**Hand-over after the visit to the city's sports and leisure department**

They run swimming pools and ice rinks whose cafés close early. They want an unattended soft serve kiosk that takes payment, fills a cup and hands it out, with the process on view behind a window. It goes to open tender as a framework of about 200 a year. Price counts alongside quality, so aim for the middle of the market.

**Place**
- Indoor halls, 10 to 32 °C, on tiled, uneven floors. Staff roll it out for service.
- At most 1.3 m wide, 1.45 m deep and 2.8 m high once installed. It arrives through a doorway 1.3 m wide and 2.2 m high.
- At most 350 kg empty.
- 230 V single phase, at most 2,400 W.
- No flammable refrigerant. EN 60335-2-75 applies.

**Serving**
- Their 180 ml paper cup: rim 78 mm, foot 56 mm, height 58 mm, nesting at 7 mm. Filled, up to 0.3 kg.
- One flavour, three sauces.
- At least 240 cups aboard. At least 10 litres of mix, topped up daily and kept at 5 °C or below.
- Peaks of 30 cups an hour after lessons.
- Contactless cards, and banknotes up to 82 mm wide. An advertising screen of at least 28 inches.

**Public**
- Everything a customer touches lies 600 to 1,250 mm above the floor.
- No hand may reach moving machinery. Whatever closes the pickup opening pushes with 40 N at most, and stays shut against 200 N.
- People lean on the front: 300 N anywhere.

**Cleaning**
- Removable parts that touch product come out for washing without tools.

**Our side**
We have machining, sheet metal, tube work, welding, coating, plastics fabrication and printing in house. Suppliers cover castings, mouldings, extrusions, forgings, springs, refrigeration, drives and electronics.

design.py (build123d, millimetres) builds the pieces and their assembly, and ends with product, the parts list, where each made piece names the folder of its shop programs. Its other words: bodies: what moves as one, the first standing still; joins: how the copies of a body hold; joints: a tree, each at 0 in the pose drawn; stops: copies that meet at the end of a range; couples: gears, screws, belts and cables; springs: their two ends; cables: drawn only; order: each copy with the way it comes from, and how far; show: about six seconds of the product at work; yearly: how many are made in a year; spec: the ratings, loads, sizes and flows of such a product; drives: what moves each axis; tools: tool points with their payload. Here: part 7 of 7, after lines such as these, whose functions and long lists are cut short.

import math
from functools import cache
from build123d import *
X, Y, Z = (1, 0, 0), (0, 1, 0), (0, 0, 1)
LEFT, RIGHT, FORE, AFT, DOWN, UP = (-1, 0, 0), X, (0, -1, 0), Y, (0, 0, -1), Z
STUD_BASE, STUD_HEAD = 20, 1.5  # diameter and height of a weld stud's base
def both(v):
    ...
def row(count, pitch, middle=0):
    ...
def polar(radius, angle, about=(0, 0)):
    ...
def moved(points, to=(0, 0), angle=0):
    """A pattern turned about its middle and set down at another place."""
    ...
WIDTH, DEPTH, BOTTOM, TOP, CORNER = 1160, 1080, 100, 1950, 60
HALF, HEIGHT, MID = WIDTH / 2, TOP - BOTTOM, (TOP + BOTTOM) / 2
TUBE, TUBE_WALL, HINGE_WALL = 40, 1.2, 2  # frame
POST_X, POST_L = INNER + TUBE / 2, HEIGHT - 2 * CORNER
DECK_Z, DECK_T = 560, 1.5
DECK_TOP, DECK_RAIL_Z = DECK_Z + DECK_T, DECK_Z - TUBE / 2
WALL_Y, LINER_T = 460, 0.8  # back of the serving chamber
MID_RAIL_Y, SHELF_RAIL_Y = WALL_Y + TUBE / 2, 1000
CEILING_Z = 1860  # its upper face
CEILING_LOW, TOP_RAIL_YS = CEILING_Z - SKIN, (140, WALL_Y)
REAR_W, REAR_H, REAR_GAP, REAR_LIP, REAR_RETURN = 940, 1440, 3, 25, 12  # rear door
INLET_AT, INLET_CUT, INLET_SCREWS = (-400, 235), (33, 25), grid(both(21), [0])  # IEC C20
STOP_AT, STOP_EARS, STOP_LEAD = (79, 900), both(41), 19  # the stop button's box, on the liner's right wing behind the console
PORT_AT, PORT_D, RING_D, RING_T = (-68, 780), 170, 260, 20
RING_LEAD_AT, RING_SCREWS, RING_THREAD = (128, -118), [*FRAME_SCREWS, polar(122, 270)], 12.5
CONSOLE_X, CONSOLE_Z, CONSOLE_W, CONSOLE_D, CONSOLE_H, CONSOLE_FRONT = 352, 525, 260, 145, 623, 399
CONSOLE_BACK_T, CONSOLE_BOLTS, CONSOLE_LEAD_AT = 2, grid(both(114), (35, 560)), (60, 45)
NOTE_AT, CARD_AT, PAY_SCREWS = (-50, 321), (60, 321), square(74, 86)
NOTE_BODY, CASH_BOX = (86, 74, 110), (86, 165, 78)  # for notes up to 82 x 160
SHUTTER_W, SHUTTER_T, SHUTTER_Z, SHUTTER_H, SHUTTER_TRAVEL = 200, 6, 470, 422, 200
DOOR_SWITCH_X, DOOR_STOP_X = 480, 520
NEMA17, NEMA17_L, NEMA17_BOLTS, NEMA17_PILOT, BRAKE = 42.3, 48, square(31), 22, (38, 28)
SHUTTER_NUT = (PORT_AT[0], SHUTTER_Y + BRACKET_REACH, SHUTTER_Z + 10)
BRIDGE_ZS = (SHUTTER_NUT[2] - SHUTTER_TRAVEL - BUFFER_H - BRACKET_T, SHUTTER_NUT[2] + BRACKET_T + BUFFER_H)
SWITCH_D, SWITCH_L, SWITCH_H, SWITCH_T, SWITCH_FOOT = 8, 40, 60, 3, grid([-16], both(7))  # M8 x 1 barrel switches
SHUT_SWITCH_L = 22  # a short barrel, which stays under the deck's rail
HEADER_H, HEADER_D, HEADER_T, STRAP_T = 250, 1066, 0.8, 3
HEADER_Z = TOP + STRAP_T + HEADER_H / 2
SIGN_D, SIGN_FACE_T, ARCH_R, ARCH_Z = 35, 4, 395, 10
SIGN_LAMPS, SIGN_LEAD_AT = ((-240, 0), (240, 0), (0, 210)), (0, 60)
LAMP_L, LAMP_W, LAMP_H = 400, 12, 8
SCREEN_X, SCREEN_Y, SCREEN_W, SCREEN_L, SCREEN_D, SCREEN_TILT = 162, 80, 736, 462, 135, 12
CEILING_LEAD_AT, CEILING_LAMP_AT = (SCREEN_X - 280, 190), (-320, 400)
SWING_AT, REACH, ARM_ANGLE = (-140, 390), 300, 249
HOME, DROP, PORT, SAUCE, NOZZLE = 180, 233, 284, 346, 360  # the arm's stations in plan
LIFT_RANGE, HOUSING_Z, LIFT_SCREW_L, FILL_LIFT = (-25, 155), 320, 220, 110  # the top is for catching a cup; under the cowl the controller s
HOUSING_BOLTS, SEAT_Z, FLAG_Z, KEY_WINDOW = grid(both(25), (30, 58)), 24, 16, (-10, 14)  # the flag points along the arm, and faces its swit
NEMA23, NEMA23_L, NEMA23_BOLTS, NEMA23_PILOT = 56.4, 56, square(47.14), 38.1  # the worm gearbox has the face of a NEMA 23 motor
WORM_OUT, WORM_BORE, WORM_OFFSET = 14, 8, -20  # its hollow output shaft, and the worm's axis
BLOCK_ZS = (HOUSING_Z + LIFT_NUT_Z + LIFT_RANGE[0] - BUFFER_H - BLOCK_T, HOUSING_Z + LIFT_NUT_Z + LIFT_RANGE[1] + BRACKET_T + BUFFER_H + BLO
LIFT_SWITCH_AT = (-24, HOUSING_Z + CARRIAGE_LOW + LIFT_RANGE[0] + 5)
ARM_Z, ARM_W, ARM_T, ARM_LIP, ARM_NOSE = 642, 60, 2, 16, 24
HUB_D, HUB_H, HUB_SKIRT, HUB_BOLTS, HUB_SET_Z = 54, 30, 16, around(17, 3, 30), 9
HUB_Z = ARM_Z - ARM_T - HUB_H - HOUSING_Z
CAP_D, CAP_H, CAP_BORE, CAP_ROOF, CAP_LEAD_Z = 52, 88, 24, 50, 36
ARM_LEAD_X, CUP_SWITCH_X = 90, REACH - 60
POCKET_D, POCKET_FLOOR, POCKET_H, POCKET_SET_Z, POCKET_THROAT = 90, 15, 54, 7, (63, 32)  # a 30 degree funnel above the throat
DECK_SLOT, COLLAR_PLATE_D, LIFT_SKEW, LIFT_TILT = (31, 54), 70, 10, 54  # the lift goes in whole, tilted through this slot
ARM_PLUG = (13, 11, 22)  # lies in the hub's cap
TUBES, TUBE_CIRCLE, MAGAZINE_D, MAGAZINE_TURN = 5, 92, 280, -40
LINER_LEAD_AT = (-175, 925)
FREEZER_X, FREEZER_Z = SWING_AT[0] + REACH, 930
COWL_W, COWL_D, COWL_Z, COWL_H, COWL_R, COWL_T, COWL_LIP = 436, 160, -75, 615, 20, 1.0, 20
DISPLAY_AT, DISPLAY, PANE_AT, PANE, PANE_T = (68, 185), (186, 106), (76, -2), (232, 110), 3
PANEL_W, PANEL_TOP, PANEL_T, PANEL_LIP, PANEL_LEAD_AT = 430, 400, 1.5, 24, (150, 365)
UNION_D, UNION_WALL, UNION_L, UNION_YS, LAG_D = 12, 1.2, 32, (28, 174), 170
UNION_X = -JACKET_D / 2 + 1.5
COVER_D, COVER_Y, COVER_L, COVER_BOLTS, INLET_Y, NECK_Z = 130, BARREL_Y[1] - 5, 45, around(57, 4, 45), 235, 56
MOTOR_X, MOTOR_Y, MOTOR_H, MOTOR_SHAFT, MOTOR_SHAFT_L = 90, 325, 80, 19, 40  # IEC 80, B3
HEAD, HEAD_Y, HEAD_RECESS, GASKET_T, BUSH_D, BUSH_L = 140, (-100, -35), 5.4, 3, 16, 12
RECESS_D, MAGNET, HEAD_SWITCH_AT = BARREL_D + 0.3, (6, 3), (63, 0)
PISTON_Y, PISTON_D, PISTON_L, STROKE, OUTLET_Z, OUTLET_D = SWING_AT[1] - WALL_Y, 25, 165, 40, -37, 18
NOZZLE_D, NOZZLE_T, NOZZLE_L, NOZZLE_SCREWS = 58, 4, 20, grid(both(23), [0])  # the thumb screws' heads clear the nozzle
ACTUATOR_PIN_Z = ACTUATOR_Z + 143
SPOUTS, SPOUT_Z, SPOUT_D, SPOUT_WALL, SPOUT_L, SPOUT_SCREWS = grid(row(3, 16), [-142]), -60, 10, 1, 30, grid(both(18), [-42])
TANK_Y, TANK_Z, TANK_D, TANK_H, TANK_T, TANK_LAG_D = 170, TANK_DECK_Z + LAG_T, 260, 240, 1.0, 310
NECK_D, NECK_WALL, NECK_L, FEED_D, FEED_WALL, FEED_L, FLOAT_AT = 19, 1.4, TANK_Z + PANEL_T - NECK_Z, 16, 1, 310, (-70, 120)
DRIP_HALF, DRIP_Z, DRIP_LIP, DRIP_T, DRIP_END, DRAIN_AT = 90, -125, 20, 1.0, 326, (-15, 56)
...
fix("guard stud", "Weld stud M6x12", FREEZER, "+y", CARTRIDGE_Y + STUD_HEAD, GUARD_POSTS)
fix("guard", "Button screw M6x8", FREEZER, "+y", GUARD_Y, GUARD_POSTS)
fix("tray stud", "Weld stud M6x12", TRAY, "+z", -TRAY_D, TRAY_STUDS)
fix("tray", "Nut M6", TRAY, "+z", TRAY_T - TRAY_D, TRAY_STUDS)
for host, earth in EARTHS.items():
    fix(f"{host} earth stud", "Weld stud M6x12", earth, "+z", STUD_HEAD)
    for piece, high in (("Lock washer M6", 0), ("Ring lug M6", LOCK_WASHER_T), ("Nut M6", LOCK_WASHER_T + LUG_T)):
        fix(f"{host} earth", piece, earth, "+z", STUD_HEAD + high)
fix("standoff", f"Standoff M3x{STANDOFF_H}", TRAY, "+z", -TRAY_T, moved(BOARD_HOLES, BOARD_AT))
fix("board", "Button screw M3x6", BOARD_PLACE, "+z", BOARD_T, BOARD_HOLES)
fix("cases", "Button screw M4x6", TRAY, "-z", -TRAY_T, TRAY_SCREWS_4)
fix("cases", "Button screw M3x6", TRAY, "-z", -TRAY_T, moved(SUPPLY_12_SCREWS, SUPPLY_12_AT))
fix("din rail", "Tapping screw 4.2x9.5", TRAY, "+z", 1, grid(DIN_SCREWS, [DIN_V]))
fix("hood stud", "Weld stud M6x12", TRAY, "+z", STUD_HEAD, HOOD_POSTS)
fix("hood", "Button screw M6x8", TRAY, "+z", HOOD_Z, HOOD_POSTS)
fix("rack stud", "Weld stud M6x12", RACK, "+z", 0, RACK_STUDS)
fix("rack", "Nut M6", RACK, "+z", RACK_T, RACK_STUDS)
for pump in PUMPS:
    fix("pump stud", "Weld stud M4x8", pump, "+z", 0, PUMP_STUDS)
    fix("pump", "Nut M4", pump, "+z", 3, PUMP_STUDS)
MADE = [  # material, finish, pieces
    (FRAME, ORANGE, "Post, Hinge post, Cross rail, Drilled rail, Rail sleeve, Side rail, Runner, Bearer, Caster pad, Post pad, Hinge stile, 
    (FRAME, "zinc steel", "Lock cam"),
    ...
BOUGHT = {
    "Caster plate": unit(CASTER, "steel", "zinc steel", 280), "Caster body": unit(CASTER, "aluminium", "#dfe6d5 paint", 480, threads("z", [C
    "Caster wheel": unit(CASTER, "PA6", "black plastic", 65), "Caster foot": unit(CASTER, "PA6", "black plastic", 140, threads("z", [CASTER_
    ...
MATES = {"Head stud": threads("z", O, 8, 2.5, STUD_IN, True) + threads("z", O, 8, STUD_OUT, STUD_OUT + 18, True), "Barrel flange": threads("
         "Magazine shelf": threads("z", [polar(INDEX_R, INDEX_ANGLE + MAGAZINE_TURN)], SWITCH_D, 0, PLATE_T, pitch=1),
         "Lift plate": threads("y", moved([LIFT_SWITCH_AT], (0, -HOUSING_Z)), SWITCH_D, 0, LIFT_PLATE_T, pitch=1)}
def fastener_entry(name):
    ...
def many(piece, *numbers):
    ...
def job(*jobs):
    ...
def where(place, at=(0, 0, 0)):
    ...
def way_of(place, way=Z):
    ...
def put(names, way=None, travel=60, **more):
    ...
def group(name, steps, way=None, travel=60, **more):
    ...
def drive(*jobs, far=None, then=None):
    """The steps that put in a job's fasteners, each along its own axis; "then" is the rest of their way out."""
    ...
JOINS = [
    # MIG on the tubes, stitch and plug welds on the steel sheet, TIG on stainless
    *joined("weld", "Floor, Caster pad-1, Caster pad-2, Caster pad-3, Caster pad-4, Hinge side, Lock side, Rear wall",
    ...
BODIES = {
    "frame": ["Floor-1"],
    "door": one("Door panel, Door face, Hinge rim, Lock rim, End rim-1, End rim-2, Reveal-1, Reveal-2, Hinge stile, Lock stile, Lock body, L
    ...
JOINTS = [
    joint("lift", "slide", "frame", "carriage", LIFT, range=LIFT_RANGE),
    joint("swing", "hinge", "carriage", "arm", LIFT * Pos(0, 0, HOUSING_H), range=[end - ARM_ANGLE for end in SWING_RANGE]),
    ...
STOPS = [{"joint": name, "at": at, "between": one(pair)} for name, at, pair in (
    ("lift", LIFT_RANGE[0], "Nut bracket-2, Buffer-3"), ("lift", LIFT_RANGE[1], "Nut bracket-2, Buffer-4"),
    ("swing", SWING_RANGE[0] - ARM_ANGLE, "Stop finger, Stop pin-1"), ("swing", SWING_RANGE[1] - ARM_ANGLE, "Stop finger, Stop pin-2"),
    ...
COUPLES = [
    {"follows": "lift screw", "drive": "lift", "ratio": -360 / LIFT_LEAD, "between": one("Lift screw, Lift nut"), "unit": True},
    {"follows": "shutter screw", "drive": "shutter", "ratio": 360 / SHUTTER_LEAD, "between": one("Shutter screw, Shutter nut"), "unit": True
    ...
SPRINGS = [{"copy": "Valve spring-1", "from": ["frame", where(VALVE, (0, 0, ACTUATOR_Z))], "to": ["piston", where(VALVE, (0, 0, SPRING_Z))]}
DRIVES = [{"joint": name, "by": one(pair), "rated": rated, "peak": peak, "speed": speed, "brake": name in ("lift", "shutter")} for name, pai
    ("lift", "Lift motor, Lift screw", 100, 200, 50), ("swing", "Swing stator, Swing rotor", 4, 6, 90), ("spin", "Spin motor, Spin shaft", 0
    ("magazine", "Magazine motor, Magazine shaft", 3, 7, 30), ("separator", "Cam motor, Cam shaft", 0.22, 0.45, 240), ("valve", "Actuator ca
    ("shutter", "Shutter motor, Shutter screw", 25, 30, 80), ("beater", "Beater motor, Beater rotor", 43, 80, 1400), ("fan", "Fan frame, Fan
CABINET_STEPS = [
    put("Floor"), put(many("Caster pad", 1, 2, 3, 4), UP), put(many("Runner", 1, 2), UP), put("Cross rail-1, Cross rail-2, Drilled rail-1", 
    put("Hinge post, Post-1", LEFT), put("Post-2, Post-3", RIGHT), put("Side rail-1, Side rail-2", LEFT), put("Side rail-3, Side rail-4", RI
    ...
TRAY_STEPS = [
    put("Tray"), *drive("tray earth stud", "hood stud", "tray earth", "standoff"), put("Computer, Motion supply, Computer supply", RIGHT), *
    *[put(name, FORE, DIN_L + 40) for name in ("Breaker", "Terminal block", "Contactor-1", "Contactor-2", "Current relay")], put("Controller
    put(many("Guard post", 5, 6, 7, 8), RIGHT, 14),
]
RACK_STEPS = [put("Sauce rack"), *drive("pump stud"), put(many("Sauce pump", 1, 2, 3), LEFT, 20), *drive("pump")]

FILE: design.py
FREEZER_STEPS = [
    put("Freezer base"), put("Motor bed", UP), *drive("base nut", "freezer earth stud", "freezer earth"), *group("freezer front", [put("Freezer front"), put("Actuator cheek-1, Actuator cheek-2", FORE)], UP),
    put("Tank deck", AFT, 20), *group("drip tray", [put("Drip tray"), put("Spout-4", DOWN, 10)], AFT, 20),
    *group("cylinder", [put("Barrel"), put("Barrel flange", FORE), put("Baffle", AFT, 200), put("Jacket", AFT, 230), put("Jacket ring", AFT), put("Union-1, Union-2", LEFT, 20),
                        put("Union plug", LEFT, 20), put("Barrel cover", AFT, 20), put("Thermal break", FORE, 60)], AFT, 350),
    put("Tank neck", UP, 100), put("Bulkhead", AFT, 80), *drive("guard stud"), put("Tank bottom", UP), *group("tank", [put("Tank shell"), put("Tank coil", UP, 240)], UP),
    put(many("Head stud", 1, 2, 3, 4), FORE, 20), put("Compressor", LEFT, 220), *drive("compressor"), *group("condenser", [put("Condenser"), put("Fan frame, Fan rotor", FORE), *drive("fan")], UP), *drive("condenser"),
    put("Discharge pipe", UP, 30), put("Drier", UP, 30), put("Suction pipe", LEFT, 30), put("Service valve, Pressure switch, Tank regulator", UP, 20),
    put("Barrel lagging-1", LEFT, 100), put("Barrel lagging-2", RIGHT, 100), put("Pipe lagging", in_place="wound"), put("Tank pad-1", LEFT, 140), put("Tank pad-2", RIGHT, 140),
    put("Solenoid valve-1, Solenoid valve-2", UP), put("Air duct", AFT, 20), *drive("solenoid"), put("Tank lagging", UP, 270),
    put("Float switch", UP, 260), *drive("float", far=45), put("Barrel probe", RIGHT, 20), put("Shaft seal", FORE, 310),
    *group("cartridge", [put("Bearing cartridge"), put("Drive bearing outer-1, Drive bearing inner-1", FORE), put("Drive spacer", AFT), put("Drive bearing outer-2, Drive bearing inner-2", AFT),
                         put("Drive shaft", FORE, 110), put("Key", RIGHT, 20)], AFT), *drive("cartridge"),
    put("Beater pulley", AFT), put("End washer", AFT, 10), *drive("pulley"),
    *group("motor", [put("Beater motor, Beater rotor"), put("Motor pulley", AFT), *drive("pinion")], path=[[0, 0, 10], [0, 320, 0]]),
    put(job("motor nut")[:2], path=[[-25, 0, 0], [0, 0, 60], [-45, 0, 0], [0, 300, 0]]), put(job("motor nut")[2:], RIGHT, 25), *drive("motor washer", "motor"), put("Belt", AFT),
    put(many("Guard post", 1, 2, 3, 4), AFT, 14), put("Belt guard", path=[[0, 1, 0], [0, 0, 120], [0, 70, 0]]), *drive("guard"),
    put(many("Grommet", 4, 8, 9, 10), FORE, 10), put("Grommet-11", UP, 10), put("UV lamp, Head switch", FORE), *drive("uv"), put("Feed tube", UP, 330),
    *group("tank lid", [put("Tank lid"), put("Lid lagging", UP, 20), put("Hand nut-5", UP, 30), *drive("lid knob")], UP, 30),
]
HEAD_STEPS = [
    *group("beater", [put("Beater shaft"), put("Spider-1", FORE, 90), put("Spider-2", AFT, 80), *[put(f"Pusher vane-{k}", way_of(vane, X), 20) for k, vane in enumerate(VANE_PLACES, 1)],
                      put(many("Blade bar", 1, 2, 3), AFT, 220), put("Auger seal", FORE, 30), put("Auger", FORE, 100),
                      *[put(f"Scraper blade-{k}", path=[way_of(blade, (12, 0, 0)), way_of(bar, (40, 0, 0))]) for k, (blade, bar) in enumerate(zip(BLADE_PLACES, BAR_PLACES), 1)]], FORE, 340),
    *group("head", [put("Head"), put("Beater bush, Head magnet", AFT, 30), put("Head gasket", AFT, 20),
                    *group("nozzle", [put("Nozzle"), put("Valve seal-1", UP, 20)], DOWN, 30), *drive("nozzle"),
                    *group("piston", [put("Piston"), put("Valve seal-2", DOWN, 80), put("Nose seal", DOWN, 20)], UP, 150),
                    *group("spouts", [put("Spout bracket"), put("Spout-1, Spout-2, Spout-3", DOWN, 30)], FORE, 20), *drive("spouts"),
                    *group("actuator", [put("Actuator case, Actuator rod"), put("Valve spring", DOWN, 140), put("Spring seat", DOWN, 90), put("Rod clip", LEFT, 25)], UP, 30),
                    put("Release pin", LEFT, 40)], FORE, 100),
    put(many("Hand nut", 1, 2, 3, 4), FORE, 25), *drive("actuator"),
    *group("cowl", [put("Cowl"), put("Cowl top", UP), put("Cowl pane, Freezer display", AFT, 30)], FORE, 200), *drive("cowl"),
]
MAGAZINE_STEPS = [
    put("Magazine shelf"), *group("steady", [put("Steady block"), put("Slide bush-1", DOWN, 30), put("Slide bush-2", UP, 20)], DOWN, 20),
    put("Magazine motor, Magazine shaft", DOWN), *drive("magazine motor"), put("Proximity switch-3", DOWN, 20), *drive("index switch"),
    *group("separator", [put("Separator base"), put("Cam motor, Cam shaft", DOWN, 60), *drive("cam motor"), put("Ring gear", UP, 30), put("Leading cam, Separator cam-1, Separator cam-2, Separator cam-3", UP, 40),
                         put("Separator lid", UP, 30)], DOWN, 20), *drive("separator"),
    put(many("Stand post", 1, 2, 3), DOWN, 20), *drive("shelf"), put("Thrust washer, Thrust cage", UP, 30),
    *group("rotor", [put("Magazine plate-1"), put("Column", UP, 30), *drive("lower plate"), put(many("Tube collar", *range(1, TUBES + 1)), UP, 20), put(many("Cup tube", *range(1, TUBES + 1)), UP, 30),
                     put(many("Tube collar", *range(TUBES + 1, 2 * TUBES + 1)), UP, 30), put("Magazine plate-2", UP, 20), *drive("upper plate")], UP, 80), *drive("column", far=25),
    put(many("Cup stack", *range(1, TUBES)), UP, 460), put("Magazine lid", UP, 20), put("Lid knob-1", UP, 20),
]
SWING_STEPS = [  # on the bench press, with a sleeve under the lower inner ring
    put("Swing housing"), put("Stop pin-1, Stop pin-2", UP, 20), put("Swing bearing outer-1, Swing bearing inner-1", DOWN), put("Swing spacer", UP, 50), put("Swing bearing outer-2, Swing bearing inner-2", UP, 20),
    *group("swing shaft", [put("Swing shaft"), put("Stop finger", way_of(SWING, Y), 20)], UP, 90), put("Swing collar", DOWN, 40), put("Swing stator, Swing rotor", DOWN, 40),
    *drive("swing motor", "flag", far=70), put("Proximity switch-2", LEFT, 30), *drive("swing switch"),
]
LIFT_STEPS = [
    put("Lift plate"), put("Lift rail, Lift slider", FORE, 30), *drive("rail"),
    *[step | {"aside": {"Lift slider-1": [0, 0, 110]}} for step in drive("rail under slider")], put("Proximity switch-1", AFT, 30), *drive("lift switch"),
    put("Carriage", FORE, 20), *drive("slider"),
    *group("screw drive", [put("Lift block-1"), put("Buffer-3", UP, 10), put("Lift motor, Lift screw", DOWN, 240), *drive("lift motor"),
                           *group("lift bracket", [put("Nut bracket-2"), put("Lift nut", DOWN, 20), *drive("lift nut")], UP, 200),
                           *group("housing", SWING_STEPS, LEFT, 20),
                           *drive("lift bracket")], FORE, 120), *drive("housing", "lower block"),
    *group("upper block", [put("Lift block-2"), put("Buffer-4", DOWN, 10), put("Screw bearing outer, Screw bearing inner", UP, 20)], UP, 30), *drive("upper block"),
]
ARM_STEPS = [
    put("Arm"), put("Small grommet-1", UP, 10), put("Arm hub", DOWN, 30), put("Hub cap", UP, 20), *drive("arm"), put("Spin motor, Spin shaft", DOWN, 40), *drive("spin motor"),
    put("Switch bracket-2", UP, 20), *drive("cup bracket"), put("Cup switch", way_of(ARM, LEFT), 30), *drive("cup switch"), put("Cup pocket", UP, 60), *drive("pocket"),
]
SCREEN_STEPS = [
    put("Screen bezel"), put("Screen cheek-1", LEFT), put("Screen cheek-2", RIGHT), put("Screen back", AFT), put("Grommet-5", AFT, 10), put("Light bar-2", AFT, 20),
    *group("monitor", [put("Monitor"), put("Screen yoke", way_of(MONITOR, DOWN), 30), *drive("monitor")], way_of(MONITOR, Y), 500), *drive("yoke"),
]
DOOR_STEPS = [
    put("Door panel"), *drive("face nut", "service nut"), put("Hinge stile, Lock stile, Reveal-1", AFT), put("Reveal-2", AFT), put("Hinge rim, Lock rim", AFT), put("End rim-1, End rim-2", AFT), put("Lock plate, Sill rail-1, Sill rail-2, Window bar", AFT),
    *drive("door leaf nut", "sill nut", "guide stud", "door earth stud", "door earth"), put("Grommet-7, Small grommet-2, Door stop-1, Door stop-2", AFT, 10), put(many("Small loom ring", 1, 2, 3, 4), AFT, 10),
    put("Door face", FORE, 20), *drive("face"),
    *group("ring", [put("Port ring"), put("Ring lamp", AFT, 30)], FORE, 20), *drive("ring"), put("Port frame", AFT, 20),
    *group("console", [put("Console shell"), put("Console cheek-1", LEFT), put("Console cheek-2", RIGHT), *drive("touch stud"), *group("console back", [put("Console back"), *drive("console nut")], AFT, 20),
                       put("Touch screen", way_of(TOUCH, DOWN), 250), *drive("touch"), put("Note reader, Card reader", FORE, 130), *drive("reader")], FORE, 20), *drive("console"),
    put("Cash box", AFT, 130), put("Service cover", AFT, 10), *drive("service"),
    *group("shutter drive", [put("Shutter bridge-1"), put("Buffer-1", UP, 10), put("Shutter motor, Shutter screw", DOWN, 250), *drive("shutter motor"),
                             put("Proximity switch-4", DOWN, 20), *drive("shutter switch"),
                             *group("shutter", [put("Nut bracket-1"), put("Shutter nut", DOWN, 20), *drive("shutter nut"), put("Shutter", FORE, 20), *drive("shutter")], UP, 50),
                             put("Shutter guide-1", RIGHT, 30), put("Shutter guide-2", LEFT, 30),
                             *group("upper bridge", [put("Shutter bridge-2"), put("Buffer-2", DOWN, 10), put("Shut switch", UP, 20), *drive("shut switch")], UP, 30)], AFT, 40),
    *drive("guide", "bridge"), put("Port backing, Sill bar", AFT, 20), *drive("port frame", "sill"),
    put("Lock body, Lock plug", FORE, 100), put("Lock nut-1", AFT, 100), put("Lock cam-1", AFT, 10), *drive("lock cam"),
]
REAR_DOOR_STEPS = [
    put("Rear door"), *drive("rear door leaf nut", "rear door earth stud", "rear door earth"), put("Rear lock body, Rear lock plug", AFT, 40), put("Lock nut-2", FORE, 40), put("Lock cam-2", FORE, 10), *drive("rear lock cam"),
]
HEADER_STEPS = [
    put("Sign back"), put("Sign band-1", FORE), put("Sign band-2", FORE), put("Sign arch", FORE), put("Header side-1, Header side-2", AFT), put("Header top", UP),
    put("Header strap-1", DOWN, 20),
    *[step for k in (2, 3) for step in group(f"strap {k}", [put(f"Header strap-{k}"), put(job("header nut")[k - 2::2], UP, 4)], DOWN, 20)],
    put("Header rear", AFT, 20), put("Grommet-6", AFT, 10), put("Light bar-3, Light bar-4, Light bar-5", FORE),
    *group("sign face", [put("Sign face"), put(many("Sign spacer", *range(1, 7)), AFT, 20)], FORE), *drive("sign"),
]
LIFT_DRAW = polar(180, LIFT_TILT)  # along the tilted shaft, down and forward
ORDER = [
    *CABINET_STEPS, *group("header", HEADER_STEPS, UP), *drive("header", far=300), *group("tray", TRAY_STEPS, path=[[130, 0, 0], [0, 0, -100], [0, 600, 0]]), *drive("tray"),
    put("Tray hood", path=[[130, 0, 0], [0, 0, -100], [0, 600, 0]]), *drive("hood"),
    *group("magazine", MAGAZINE_STEPS, path=[[0, 0, 20], [0, -460, 0]]), *drive("stand", far=60),
    *group("lift", LIFT_STEPS, path=[[*polar(-LIFT_DRAW[1], 90 + LIFT_SKEW), -LIFT_DRAW[0]], [0, -400, 0]], turn={"at": [*SWING_AT, DECK_TOP + 1], "axis": [*polar(-1, LIFT_SKEW), 0], "angle": LIFT_TILT}),
    *drive("lift plate", then=[[0, 100, 0], [0, 0, 200], [0, 500, 0]]), *group("collar", [put("Collar plate"), put("Deck collar", UP, 10)], UP, 90), *drive("collar"), put("Arm plug", UP, 20),
    *group("arm", ARM_STEPS, UP, 110), *drive("hub"), put("Cup", UP, 60), *group("rack", RACK_STEPS, path=[[-130, 0, 0], [0, 450, 0]]), *drive("rack"),
    *group("freezer", FREEZER_STEPS, path=[[0, 0, 11], [0, 700, 0]]), *drive("freezer"), *[put(f"Sauce bottle-{k}", path=[[0, 0, 44], [-104, 0, 0], [0, 420, 0]]) for k in (1, 2, 3)],
    *HEAD_STEPS, put("Drip pan", UP, 40), put("Waste bin", UP, 100), *group("screen", SCREEN_STEPS, path=[[0, 0, -10], [0, -260, 0]]),
    *drive("screen front"), *drive("screen back", then=[[0, 30, 0], [0, 0, -520]]),
    *group("door", DOOR_STEPS, path=[[-20, 0, 0], [0, -100, 0]]), *[put(f"Fixed leaf-{k}, Door leaf-{k}", LEFT, 20) for k in (1, 2, 3, 4)], *drive("fixed leaf", "door leaf"),
    *group("rear door", REAR_DOOR_STEPS, path=[[25, 0, 0], [0, 60, 0]], turn={"at": [-REAR_W / 2, DEPTH - REAR_LIP, MID], "axis": Z, "angle": 1.8}),
    *[put(f"Fixed leaf-{k}, Door leaf-{k}", AFT, 20) for k in (5, 6, 7)], *drive("rear fixed leaf", "rear door leaf"),
]

# ---------------------------------------------------------------- cables, hoses and capillaries
# Rails
#   230 V, 12 A at most: inlet with filter, C16 breaker with 30 mA trip, terminal block, joined by 3 x 1.5 mm2; three cores with earth to both supplies and both contactors.
#   24 V, 14.6 A: motion supply to the board's "supply" socket and its 10 A fuse. The board makes 5 V, 1 A for its logic and the Hall encoder.
#       Lamps (2 A), sensors and display (0.75 A), the stop chain (0.5 A) and each rail's switched outputs (0.5 to 2 A) have resettable fuses of their own.
#   Stop chain, in series: "stop", "rear door", "head", "door", "shutter shut". Three relays hang on it, with their contacts in series; the controller reads each rail, and finds a welded contact.
#       After "stop": the compressor's contactor, through the high-pressure cut-out ("pressure"). The lighting stays on.
#       After "head": the beater's contactor and the wash rail, 3 A, for draw valve and barrel valve. With the front door open, the freezer's display runs beater and valve for washing.
#           The draw valve hangs behind two contacts side by side: a rest contact of the door's relay, and a working contact of the shutter's. It has power with the door open or the port shut.
#       After "door": the drive rail, 4 A, for shutter and pumps.
#       After "shutter shut": the arm rail, 4 A, for lift, swing, spin and UV lamp, and the cup rail, 3 A, for magazine and separator. None of these runs while the port is open.
#   12 V, 8.5 A: computer supply to the computer, whose powered ports feed monitor, touch screen, note reader and card reader.
#   Earth: from the terminal block to a stud each on tray, cabinet, door and freezer, and by a strap from the rear wall to the rear door.
# Loads, each on the cable from the socket that is named
#   lift and swing 1.5 A, shutter 0.25 A, which keeps its push under 30 N: three DRV8825 stepper modules, 2.2 A.
#   spin 1 A, magazine 2 A, separator 0.3 A (with its encoder), valve 2.4 A at stall: four DRV8871 bridges, 3.6 A. Without power its spring shuts the valve.
#   pump 1 to 3, tank valve, barrel valve, uv, ring, and the coils of the compressor's and the beater's contactor: nine MOSFETs, 0.5 A each.
#   sign, chamber, screen lamp: 24 V, always on.
#   lift home, swing home, index, shutter home, shutter shut, cup: switch inputs. float: level and mix temperature. probe: barrel temperature.
#   firm: the current relay's contact, which ends freezing when the beater draws its set current.
#   computer, display: serial ports.
#   Compressor 3.5 A and fan 0.3 A: contactor 1. Beater motor 6.5 A: contactor 2, through the current relay.
# The leads of door and carriage part at the loom plug, and the arm's again in the hub's cap. Those of freezer and cowl end in a keyed plug at each device.
_ = None  # as in the point before
BLACK, GREY, EARTH, HOSE = "black rubber", "grey rubber", "#6aa832 plastic", "white rubber"
BEND = 3.6  # radius, in diameters
TRUNK_X, TRUNK_Y, LANE = -516, 521, 6.5  # the looms run up and down beside the tray
DIN_TOP, DIN_LOW = DIN_V + 42.5, DIN_V - 42.5
CABLES = []


def cable(d, finish, *way):
    """Lays a cable through corner points and rounds the corners. A body's name says what carries the points after it."""
    body, corners = "frame", []
    for step in way:
        if isinstance(step, str):
            body = step
        else:
            corners.append((body, Vector(*[tuple(corners[-1][1])[k] if v is None else v for k, v in enumerate(step)])))
    ways = [(b - a).normalized() for (_, a), (_, b) in zip(corners, corners[1:])]
    through = [(*corners[0], ways[0])]
    for (body, corner), before, after in zip(corners[1:], ways, ways[1:]):
        back = BEND * d * math.tan(math.radians(before.get_angle(after)) / 2)
        through += [(body, corner - before * back, before), (body, corner + after * back, after)] if back > 0.3 else [(body, corner, before)]
    through.append((*corners[-1], ways[-1]))
    CABLES.append({"d": d, "finish": finish, "through": [[body, [round(v, 2) for v in at], [round(v, 4) for v in way]] for body, at, way in through]})


def on(place, *points):
    return [where(place, point) for point in points]


def socket(name):
    return (*moved([SOCKETS[name]], BOARD_AT)[0], STANDOFF_H - TRAY_T + BOARD_T + SOCKET_H)


def trunk(start, lane):
    """From a socket, or a point on the tray, into a lane of the upright loom."""
    return [where(TRAY, socket(start) if isinstance(start, str) else start), (TRUNK_X + lane % 10 * LANE, _, _), (_, TRUNK_Y - lane // 10 * LANE, _)]


def jumper(d, finish, start, end, high):
    cable(d, finish, *on(TRAY, start, (*start[:2], high), (*end[:2], high), end))


def plugged(d, finish, start, z, *way):
    """From the upright loom to the back of the loom plug, and on from its front."""
    cable(d, finish, *start, (_, _, z), (_, PLUG_YS[1], _))
    cable(d, finish, (CABLES[-1]["through"][-1][1][0], PLUG_YS[0], z), *way)


def port(k):
    """One of the computer's sockets."""
    return COMPUTER_AT[0] - 45, COMPUTER_AT[1] + row(6, 18)[k], 45


def beside(k, count, off):
    """Where one of several cables lies in a grommet."""
    return polar(off, 90 + 360 * k / count)


# mains
cable(8, BLACK, (INLET_AT[0], DEPTH - 60, INLET_AT[1]), (_, 945, _), (-500, _, _), (_, _, 1120), *on(TRAY, (BREAKER_U, DIN_LOW - 90, 25), (BREAKER_U, DIN_LOW, 25)))
for d, (start, end), rise, high in ((8, (BREAKER_U + 10, TERMINALS_U + 32), 30, 25), (6, (TERMINALS_U - 32, CONTACTOR_US[0]), 26, 38), (6, (TERMINALS_U - 22, CONTACTOR_US[1]), 36, 38)):
    cable(d, BLACK, *on(TRAY, (start, DIN_TOP, high), (start, DIN_TOP + rise, high), (end, DIN_TOP + rise, high), (end, DIN_TOP, high)))
cable(6, BLACK, *on(TRAY, (TERMINALS_U + 10, DIN_TOP, 18), (TERMINALS_U + 10, SUPPLY_12_AT[1] - 48.5, 18)))
cable(6, BLACK, *on(TRAY, (TERMINALS_U - 10, DIN_TOP, 18), (TERMINALS_U - 10, DIN_TOP + 30, 18), (0, DIN_TOP + 30, 18), (0, SUPPLY_24_AT[1] - 57.5, 18)))
cable(7, BLACK, where(TRAY, (CONTACTOR_US[0] - 10, DIN_LOW, 28)), (_, _, 665), (-300, _, _), (-150, 753, _), (FREEZER_X + COMPRESSOR_AT[0], _, _), (_, WALL_Y + COMPRESSOR_AT[1] + 122, _))
cable(5, BLACK, where(TRAY, (CONTACTOR_US[0] + 10, DIN_LOW, 28)), (_, _, where(FAN)[2]), (where(FAN)[0], _, _), where(FAN, (0, 0, 62)))
cable(6, BLACK, *on(TRAY, (CONTACTOR_US[1], DIN_LOW, 28), (CONTACTOR_US[1], DIN_LOW - 26, 28), (RELAY_U + 9, DIN_LOW - 26, 28), (RELAY_U + 9, DIN_LOW, 28)))
cable(7, BLACK, where(TRAY, (RELAY_U - 9, DIN_LOW, 28)), (_, _, 746), (-420, _, _), (-300, 778, _), (where(MOTOR)[0], _, _), (_, WALL_Y + MOTOR_Y - 40, _))
# earth
LUGS = {host: where(earth, (LUG_L, 0, STUD_HEAD + LOCK_WASHER_T + LUG_BARREL / 2)) for host, earth in EARTHS.items()}
cable(3, EARTH, (LUGS["tray"][0], *where(TRAY, (TERMINALS_U - 5, DIN_LOW, 0))[1:]), (_, _, LUGS["tray"][2]), LUGS["tray"])
cable(3, EARTH, where(TRAY, (TERMINALS_U + 20, DIN_LOW, 9)), (_, _, 1205), (*LUGS["cabinet"][:2], 1175), LUGS["cabinet"])
cable(3, EARTH, where(TRAY, (TERMINALS_U + 32, DIN_LOW, 9)), (_, _, 1222), (-470, _, _), (_, _, 620), (_, LUGS["freezer"][1], _), (-376, _, _), (_, _, LUGS["freezer"][2]), LUGS["freezer"])
cable(3, EARTH, LUGS["rear wall"], (_, _, 1360), (490, 1045, 1330), (_, _, 1220), "rear door", (435, _, _), (_, _, 1330), (*LUGS["rear door"][:2], 1360), LUGS["rear door"])
# on the tray
jumper(5, BLACK, (SUPPLY_24_AT[0] - 95, SUPPLY_24_AT[1] + 45, 30), socket("supply"), 95)
cable(5, BLACK, *on(TRAY, (SUPPLY_12_AT[0], SUPPLY_12_AT[1] + 48.5, 18), (COMPUTER_AT[0], COMPUTER_AT[1] - 65, 18)))
jumper(3, GREY, socket("computer"), port(5), 64)
for name, u in (("compressor", CONTACTOR_US[0]), ("beater", CONTACTOR_US[1]), ("firm", RELAY_U)):
    jumper(3.5, GREY, socket(name), (u, DIN_TOP - 8, 46), 104)
cable(3.5, GREY, *trunk("rear door", 25), (_, _, 1100), (_, 1000, _), (where(DOOR_SWITCHES[1])[0], _, _), (_, _, where(DOOR_SWITCHES[1])[2]), where(DOOR_SWITCHES[1], (0, 0, -SWITCH_L - 3)))
# over the ceiling
ATTIC_Z = TOP - 26
for k, (start, lane, d) in enumerate(((port(4), 7, 5), ("screen lamp", 0, 3.5))):
    x, y = moved([beside(k, 2, 3.5)], CEILING_LEAD_AT)[0]
    tail = on(MONITOR, (-180, 185, -20), (-180, 130, -20)) if k == 0 else [(x, y + 14, 1520), *on(GROMMETS[4], (0, 0, -25), (0, 0, 22)), (_, _, where(LAMPS[1])[2]), (SCREEN_X - LAMP_L / 2 - 14, SCREEN_Y + SCREEN_D + 4, _), (SCREEN_X - LAMP_L / 2, _, _)]
    cable(d, GREY, *trunk(start, lane), (_, _, ATTIC_Z), (_, y, _), (x, _, _), (_, _, CEILING_Z - 45), *tail)
cable(3.5, GREY, *trunk("chamber", 1), (_, _, ATTIC_Z), (_, CEILING_LAMP_AT[1], _), (where(GROMMETS[2])[0], _, _), (_, _, CEILING_Z - 28), (CEILING_LAMP_AT[0] + LAMP_L / 2 - 15, _, _), (_, _, CEILING_LOW - LAMP_H))
SIGN_Y = SIGN_D - HEADER_T - LAMP_H / 2
cable(3.5, GREY, *trunk("sign", 2), (_, _, ATTIC_Z), (0, _, _), (_, 700, _), (_, _, where(GROMMETS[5])[2]), (_, 12, _), (_, _, HEADER_Z + 170), (_, SIGN_Y, HEADER_Z + 190), (_, _, HEADER_Z + SIGN_LAMPS[2][1] - LAMP_W / 2))
for x in both(LAMP_L / 2):
    cable(3.5, GREY, (x, SIGN_Y, HEADER_Z + SIGN_LAMPS[2][1]), (1.2 * x, _, _), (_, _, HEADER_Z + LAMP_W / 2))
# to the magazine, under its shelf
MAGAZINE_ENDS = {"magazine": on(MAGAZINE_DRIVE, (0, 150, -17), (0, 95, -17)), "separator": [(-400, 305, 915), (-448, 215, 890), *on(CAM_MOTOR, (0, -40, -46), (0, -11, -46))],
                 "index": [(-440, 250, 890), *on(SWITCHES[2], (0, 0, -SWITCH_L - 27), (0, 0, -SWITCH_L - 3))]}
for k, (name, end) in enumerate(MAGAZINE_ENDS.items()):
    x, z = moved([beside(k, 3, 3.5)], LINER_LEAD_AT)[0]
    cable(4, GREY, *trunk(name, k), (_, _, z), (x, _, _), (_, WALL_Y - 40, _), *end)
# to the freezer
cable(3, GREY, *trunk("pressure", 26), (_, _, 990), (FREEZER_X + PRESSURE_AT[0] - 40, _, _), (_, WALL_Y + PRESSURE_AT[1], _), (FREEZER_X + PRESSURE_AT[0], _, _), (_, _, FREEZER_Z + PRESSURE_AT[2] + 70))
cable(3, GREY, *trunk("float", 6), (_, _, FREEZER_Z + 72), (-90, _, _), (_, WALL_Y + FLOAT_AT[1], _), (FREEZER_X + FLOAT_AT[0], _, _), (_, _, FREEZER_Z + TANK_Z + PANEL_T - 12))

cable(3.5, GREY, *trunk("tank valve", 7), (_, _, 880), (_, 765, _), (FREEZER_X + SOLENOIDS_AT[0][0], _, _), (_, _, where(BASE)[2] + 45), (_, WALL_Y + SOLENOIDS_AT[0][1] - 18, _))
cable(3.5, GREY, *trunk("barrel valve", 18), (_, _, 886), (_, 765, _), (-30, _, _), (_, WALL_Y + SOLENOIDS_AT[1][1], _), (FREEZER_X + SOLENOIDS_AT[1][0], _, _), (_, _, where(BASE)[2] + 60))
OVER_TANK_Z = FREEZER_Z + PANEL_TOP + 25
cable(3, GREY, *trunk("probe", 8), (_, _, OVER_TANK_Z + 6), (410, _, _), (_, _, FREEZER_Z), (_, WALL_Y + INLET_Y, _), (FREEZER_X + COVER_D / 2 + 14, _, _))
COWL_ENDS = {"valve": [(_, where(VALVE)[1], _), (_, _, FREEZER_Z + ACTUATOR_PIN_Z - 28), (FREEZER_X + 52, _, _)],
             "uv": [(_, WALL_Y - 16, _), (_, _, FREEZER_Z + UV_AT[1] + 83)],
             "head": [(_, WALL_Y - 16, _), (FREEZER_X + 110, _, _), (_, _, FREEZER_Z + HEAD_SWITCH_AT[1]), (FREEZER_X + HEAD_SWITCH_AT[0] + 7, _, _)],
             "display": [(_, WALL_Y - COWL_D + 50, _), (_, _, FREEZER_Z + DISPLAY_AT[1]), (_, WALL_Y - COWL_D + COWL_T + 12, _)]}
for k, (name, end) in enumerate(COWL_ENDS.items()):
    x, z = moved([beside(k, 4, 4)], (FREEZER_X + PANEL_LEAD_AT[0], FREEZER_Z + PANEL_LEAD_AT[1]))[0]
    cable(3.5, GREY, *trunk(name, (13, 14, 23, 15)[k]), (_, _, OVER_TANK_Z + 4 * k), (x, _, _), (_, _, z), *end)
# across to the right wall
for k, pump in enumerate(PUMPS):
    end = where(pump, (-12, 14, PUMP_L - 12 - 6 * k))
    cable(3.5, GREY, *trunk(f"pump {k + 1}", 3 + k), (_, _, OVER_TANK_Z + 20 + 5 * k), (end[0], _, _), (_, end[1], _), end)
cable(3.5, GREY, *trunk("stop", 6), (_, _, OVER_TANK_Z + 40), (POST_X + 4, _, _), (_, _, STOP_AT[1]), (_, STOP_AT[0] + STOP_LEAD, _), where(STOP_BUTTON, (-STOP_LEAD, 0, -5)))
# under the deck
cable(4, GREY, *trunk("lift", 10), (_, _, BLOCK_ZS[0] + 8 - NEMA17_L), (0, _, _), (_, SWING_AT[1], _), where(BLOCKS[0], (NEMA17 / 2 + 6, 0, 8 - NEMA17_L)))
cable(3, GREY, *trunk("lift home", 9), (_, _, LIFT_SWITCH_AT[1]), (SWING_AT[0] + LIFT_SWITCH_AT[0], _, _), where(SWITCHES[0], (0, 0, -SWITCH_L - 3)))
cable(3.5, GREY, *trunk("door", 19), (_, _, DECK_Z - TUBE - 24), (-400, MID_RAIL_Y, _), (DOOR_SWITCH_X, _, _), (_, 150, DECK_Z - TUBE - SWITCH_H), where(DOOR_SWITCHES[0], (0, 0, -SWITCH_L - 3)))
# the carriage's four leads hang in a loop; two of them go on through the hollow gearbox and shaft
LOOP_X, LOOP_TOP, LOOP_LOW, ARM_PLUG_Z = SWING_AT[0] - 190, 489, 170, HOUSING_Z + HUB_Z + HUB_H - 1
ARM_ENDS = {"spin": [(ARM_LEAD_X, 0, CAP_LEAD_Z - 2), (ARM_LEAD_X, 0, -ARM_T - 12.5), (REACH - 62, 0, -ARM_T - 12.5)],
            "cup": [(ARM_LEAD_X, 0, CAP_LEAD_Z + 2), (170, 0, SWITCH_H), (CUP_SWITCH_X + SWITCH_OUT - SWITCH_L - 3, 0, SWITCH_H)]}
for k, (name, end) in enumerate(ARM_ENDS.items()):
    x, y = polar(1.8, ARM_ANGLE + 180 * k, SWING_AT)
    plugged(3.5, GREY, trunk(name, 11 + k), LOOP_TOP, (_, y, _), (LOOP_X, _, _), (_, _, LOOP_LOW), "carriage", (x, _, _), (_, _, HOUSING_Z - NEMA23_L), "arm", (_, _, ARM_PLUG_Z))
    cable(3.5, GREY, "arm", (x, y, ARM_PLUG_Z + ARM_PLUG[2]), (_, _, ARM_Z + end[0][2]), *on(ARM, *end))
plugged(4, GREY, trunk("swing", 16), LOOP_TOP, (_, SWING_AT[1] + WORM_OFFSET, _), (LOOP_X, _, _), (_, _, LOOP_LOW), "carriage", (SWING_AT[0] + WORM_MOTOR_X - 38, _, _), (_, _, HOUSING_Z + WORM_MOTOR_Z - NEMA17 / 2))
plugged(3, GREY, trunk("swing home", 17), LOOP_TOP, (_, SWING_AT[1] - 50, _), (LOOP_X, _, _), (_, _, LOOP_LOW), "carriage", (SWING_AT[0] - 100, _, _), (_, _, HOUSING_Z + FLAG_Z), (_, SWING_AT[1], _),
        where(SWITCHES[1], (0, 0, -SWITCH_L - 3)))
# the door's loom hangs in a loop by the hinges, and runs along the door under the shutter drive
CONSOLE_ENDS = [[(_, -30, _), (_, _, CONSOLE_Z + 150), (CONSOLE_X + 100, _, CONSOLE_Z + 230), (_, _, CONSOLE_Z + 380), *on(TOUCH, (40, -60, -60), (40, -60, -19))],
                [(_, -55, _), (_, _, CONSOLE_Z + NOTE_AT[1]), *on(NOTE, (NOTE_BODY[0] / 2, 0, -90))], [(_, -85, _), (_, _, CONSOLE_Z + 200), *on(CARD, (0, -75, -60), (0, 0, -60), (0, 0, -8))]]
DOOR_LOOM = [(3, EARTH, [*on(TRAY, (TERMINALS_U + 8, DIN_LOW, 20), (TERMINALS_U + 8, DIN_LOW - 30, 20)), (_, TRUNK_Y + 40, _), (-520, TRUNK_Y, _)],
              [(LUGS["door"][0], _, _), (_, LUGS["door"][1], 250), LUGS["door"]]),
             (3, GREY, trunk("shutter home", 20), [(where(SWITCHES[3])[0], _, _), (_, SHUTTER_NUT[1], 215), where(SWITCHES[3], (0, 0, -SWITCH_L - 3))]),
             (4, GREY, trunk("shutter", 21), [(-10, _, _), (_, SHUTTER_NUT[1], BRIDGE_ZS[0] + 8 - NEMA17_L), where(BRIDGES[0], (NEMA17 / 2 + 6, 0, 8 - NEMA17_L))]),
             (3.5, GREY, trunk("ring", 22), [(92, _, _), (_, _, PORT_AT[1] + RING_LEAD_AT[1]), (PORT_AT[0] + RING_LEAD_AT[0], _, _), *on(RING, (*RING_LEAD_AT, 6), (*LEAD_CHANNEL[0], 7.5))]),
             *[(4, GREY, trunk(port(k), 27 + k), [(x, _, _), (_, _, z), *end]) for k, end in enumerate(CONSOLE_ENDS) for x, z in moved([beside(k, 3, 3.5)], (CONSOLE_X + CONSOLE_LEAD_AT[0], CONSOLE_Z + CONSOLE_LEAD_AT[1]))],
             (3, GREY, trunk("shutter shut", 24), [(-215, _, _), (_, _, 215), (_, SHUTTER_NUT[1], 260), (_, _, where(SHUT_SWITCH)[2] + SHUT_SWITCH_L - 3), (where(SHUT_SWITCH)[0] - SWITCH_D / 2, _, _)])]
for k, (d, finish, start, end) in enumerate(DOOR_LOOM):
    x, y = -520 + 4.5 * k, 24 + k % 2 * 5
    plugged(d, finish, start, 502, (_, 445, _), (x, 390, _), (_, 200, _), (_, _, 220), "door", (_, y, _), (_, _, 420), (-420, _, _), (_, _, 196 - k // 2 * 5), *end)
# sauce of 3 Pa s at 2 ml/s takes 0.2 bar from the bottom of its bottle to the pump, and 0.8 bar on to its spout; the hoses end at the barbs that they are pushed over
for pump, bottle, (x, z), spout in zip(PUMPS, BOTTLES, moved(HOSES_AT, (FREEZER_X, FREEZER_Z)), SPOUTS[::-1]):
    cable(HOSE_D, HOSE, where(bottle, (0, 0, 10)), where(pump, (0, -BARB_REACH, BARB_Z)))
    cable(HOSE_D, HOSE, *on(pump, (0, BARB_REACH, BARB_Z), (0, BARB_REACH + 50, BARB_Z)), (x + 88, _, _), (_, _, z), (_, WALL_Y + 100, _), (x, _, _), (_, WALL_Y + spout[1], _),
          (FREEZER_X + spout[0], _, _), (_, _, FREEZER_Z + SPOUT_Z - 12 + SPOUT_L))
# the drip tray's drain
cable(HOSE_D, HOSE, where(FREEZER, (*DRAIN_AT, DRIP_Z + DRIP_T - SPOUT_L)), (_, _, 460), (_, BIN_AT[1] + 60, _), (_, _, 350))
# refrigerant: a capillary through a valve each to the jacket and to the tank's coil. The coil returns by soft copper tube, formed by hand,
# through the regulator to the suction pipe, so its wall stays at -2 C and freezes no mix. The circuit is evacuated and charged through the service valve.
# The capillaries' spare length is coiled, and the coil's inlet is pinched round its capillary; neither is drawn
DRIER_TOP, COIL_X = FREEZER * Pos(*DRIER_AT) * Pos(0, 0, 126), FREEZER_X - COIL_R
TANK_VALVE, BARREL_VALVE = (BASE * Pos(*at, 16) for at in SOLENOIDS_AT)
cable(CAPILLARY, "copper", where(DRIER_TOP, (2, 0, 0)), (_, _, 770), (50, _, _), (_, _, where(BARREL_VALVE)[2]), (_, where(BARREL_VALVE)[1], _), where(BARREL_VALVE, (-24, 0, 0)))
cable(CAPILLARY, "copper", *on(BARREL_VALVE, (24, 0, 0), (40, 0, 0)), (_, _, 830), (-52, _, _), (_, WALL_Y + UNION_YS[0] + 14, _), (_, _, FREEZER_Z), (30, WALL_Y + UNION_YS[0], _),
      (FREEZER_X + UNION_X - UNION_L + SOCKET, _, _))
cable(CAPILLARY, "copper", where(DRIER_TOP, (-2, 0, 0)), (_, _, 770), (_, where(TANK_VALVE)[1] + 20, _), (-52, where(TANK_VALVE)[1], 700), (_, _, where(TANK_VALVE)[2]), where(TANK_VALVE, (-24, 0, 0)))
cable(CAPILLARY, "copper", *on(TANK_VALVE, (24, 0, 0), (40, 0, 0)), (_, _, 780), (-65, _, _), (_, _, FREEZER_Z + COIL_Z), (_, WALL_Y + TANK_Y + 15, _), (COIL_X, _, _), (_, WALL_Y + TANK_Y, _))
cable(PIPE_S, "copper", (COIL_X, WALL_Y + TANK_Y, FREEZER_Z + COIL_Z + COIL_TURNS * COIL_PITCH), (_, WALL_Y + TANK_Y - 24, _), (FREEZER_X + REGULATOR_X, _, _), (_, _, FREEZER_Z + 220),
      *on(REGULATOR, (0, 0, REGULATOR_H + 45), (0, 0, REGULATOR_H)))

SHOW = [
    {"move": {"swing": DROP - ARM_ANGLE, "lift": LIFT_RANGE[1], "magazine": 360 / TUBES}, "seconds": 1},
    {"move": {"separator": 360}, "seconds": 0.6},
    {"move": {"swing": NOZZLE - ARM_ANGLE, "lift": FILL_LIFT, "beater": 360, "fan": 720}, "seconds": 1.2},
    {"move": {"valve": STROKE, "beater": 720, "fan": 1440}, "seconds": 0.4},
    {"move": {"lift": 30, "spin": 720, "beater": 1800, "fan": 3600}, "seconds": 1.2, "steady": True},
    {"move": {"valve": 0, "swing": SAUCE - ARM_ANGLE}, "seconds": 0.6},
    {"move": {"swing": PORT - ARM_ANGLE}, "seconds": 0.8},
    {"move": {"shutter": SHUTTER_TRAVEL}, "seconds": 1},
]

product = {
    "name": "Soft serve ice cream vending kiosk",
    "yearly": 200,
    "pieces": {**{name: {"folder": name.lower().replace(" ", "_"), "material": material, "finish": finish, **({"threads": MATES[name]} if name in MATES else {})}
                  for material, finish, names in MADE for name in names.split(", ")},
               **BOUGHT, **{name: fastener_entry(name) for _, name, _ in FIXINGS}},
    "bodies": BODIES, "joins": JOINS, "joints": JOINTS, "stops": STOPS, "couples": COUPLES, "springs": SPRINGS, "drives": DRIVES,
    "tools": [{"on": "Cup pocket-1", "at": where(POCKET, (0, 0, POCKET_FLOOR)), "payload_kg": 0.3}],
    "cables": CABLES, "order": ORDER, "show": SHOW,
    "spec": {"grams": 280000, "volts": 230, "watts": 2400,
             "flows": [{"of": "ice cream mix", "bar": 0.5, "in": where(FREEZER, (0, INLET_Y, TANK_Z)), "out": where(VALVE, (0, 0, 3 - HEAD / 2 - NOZZLE_L)),
                        "open": {"valve": STROKE}, "shut": {"valve": 0}, "bore": 8}]},
}
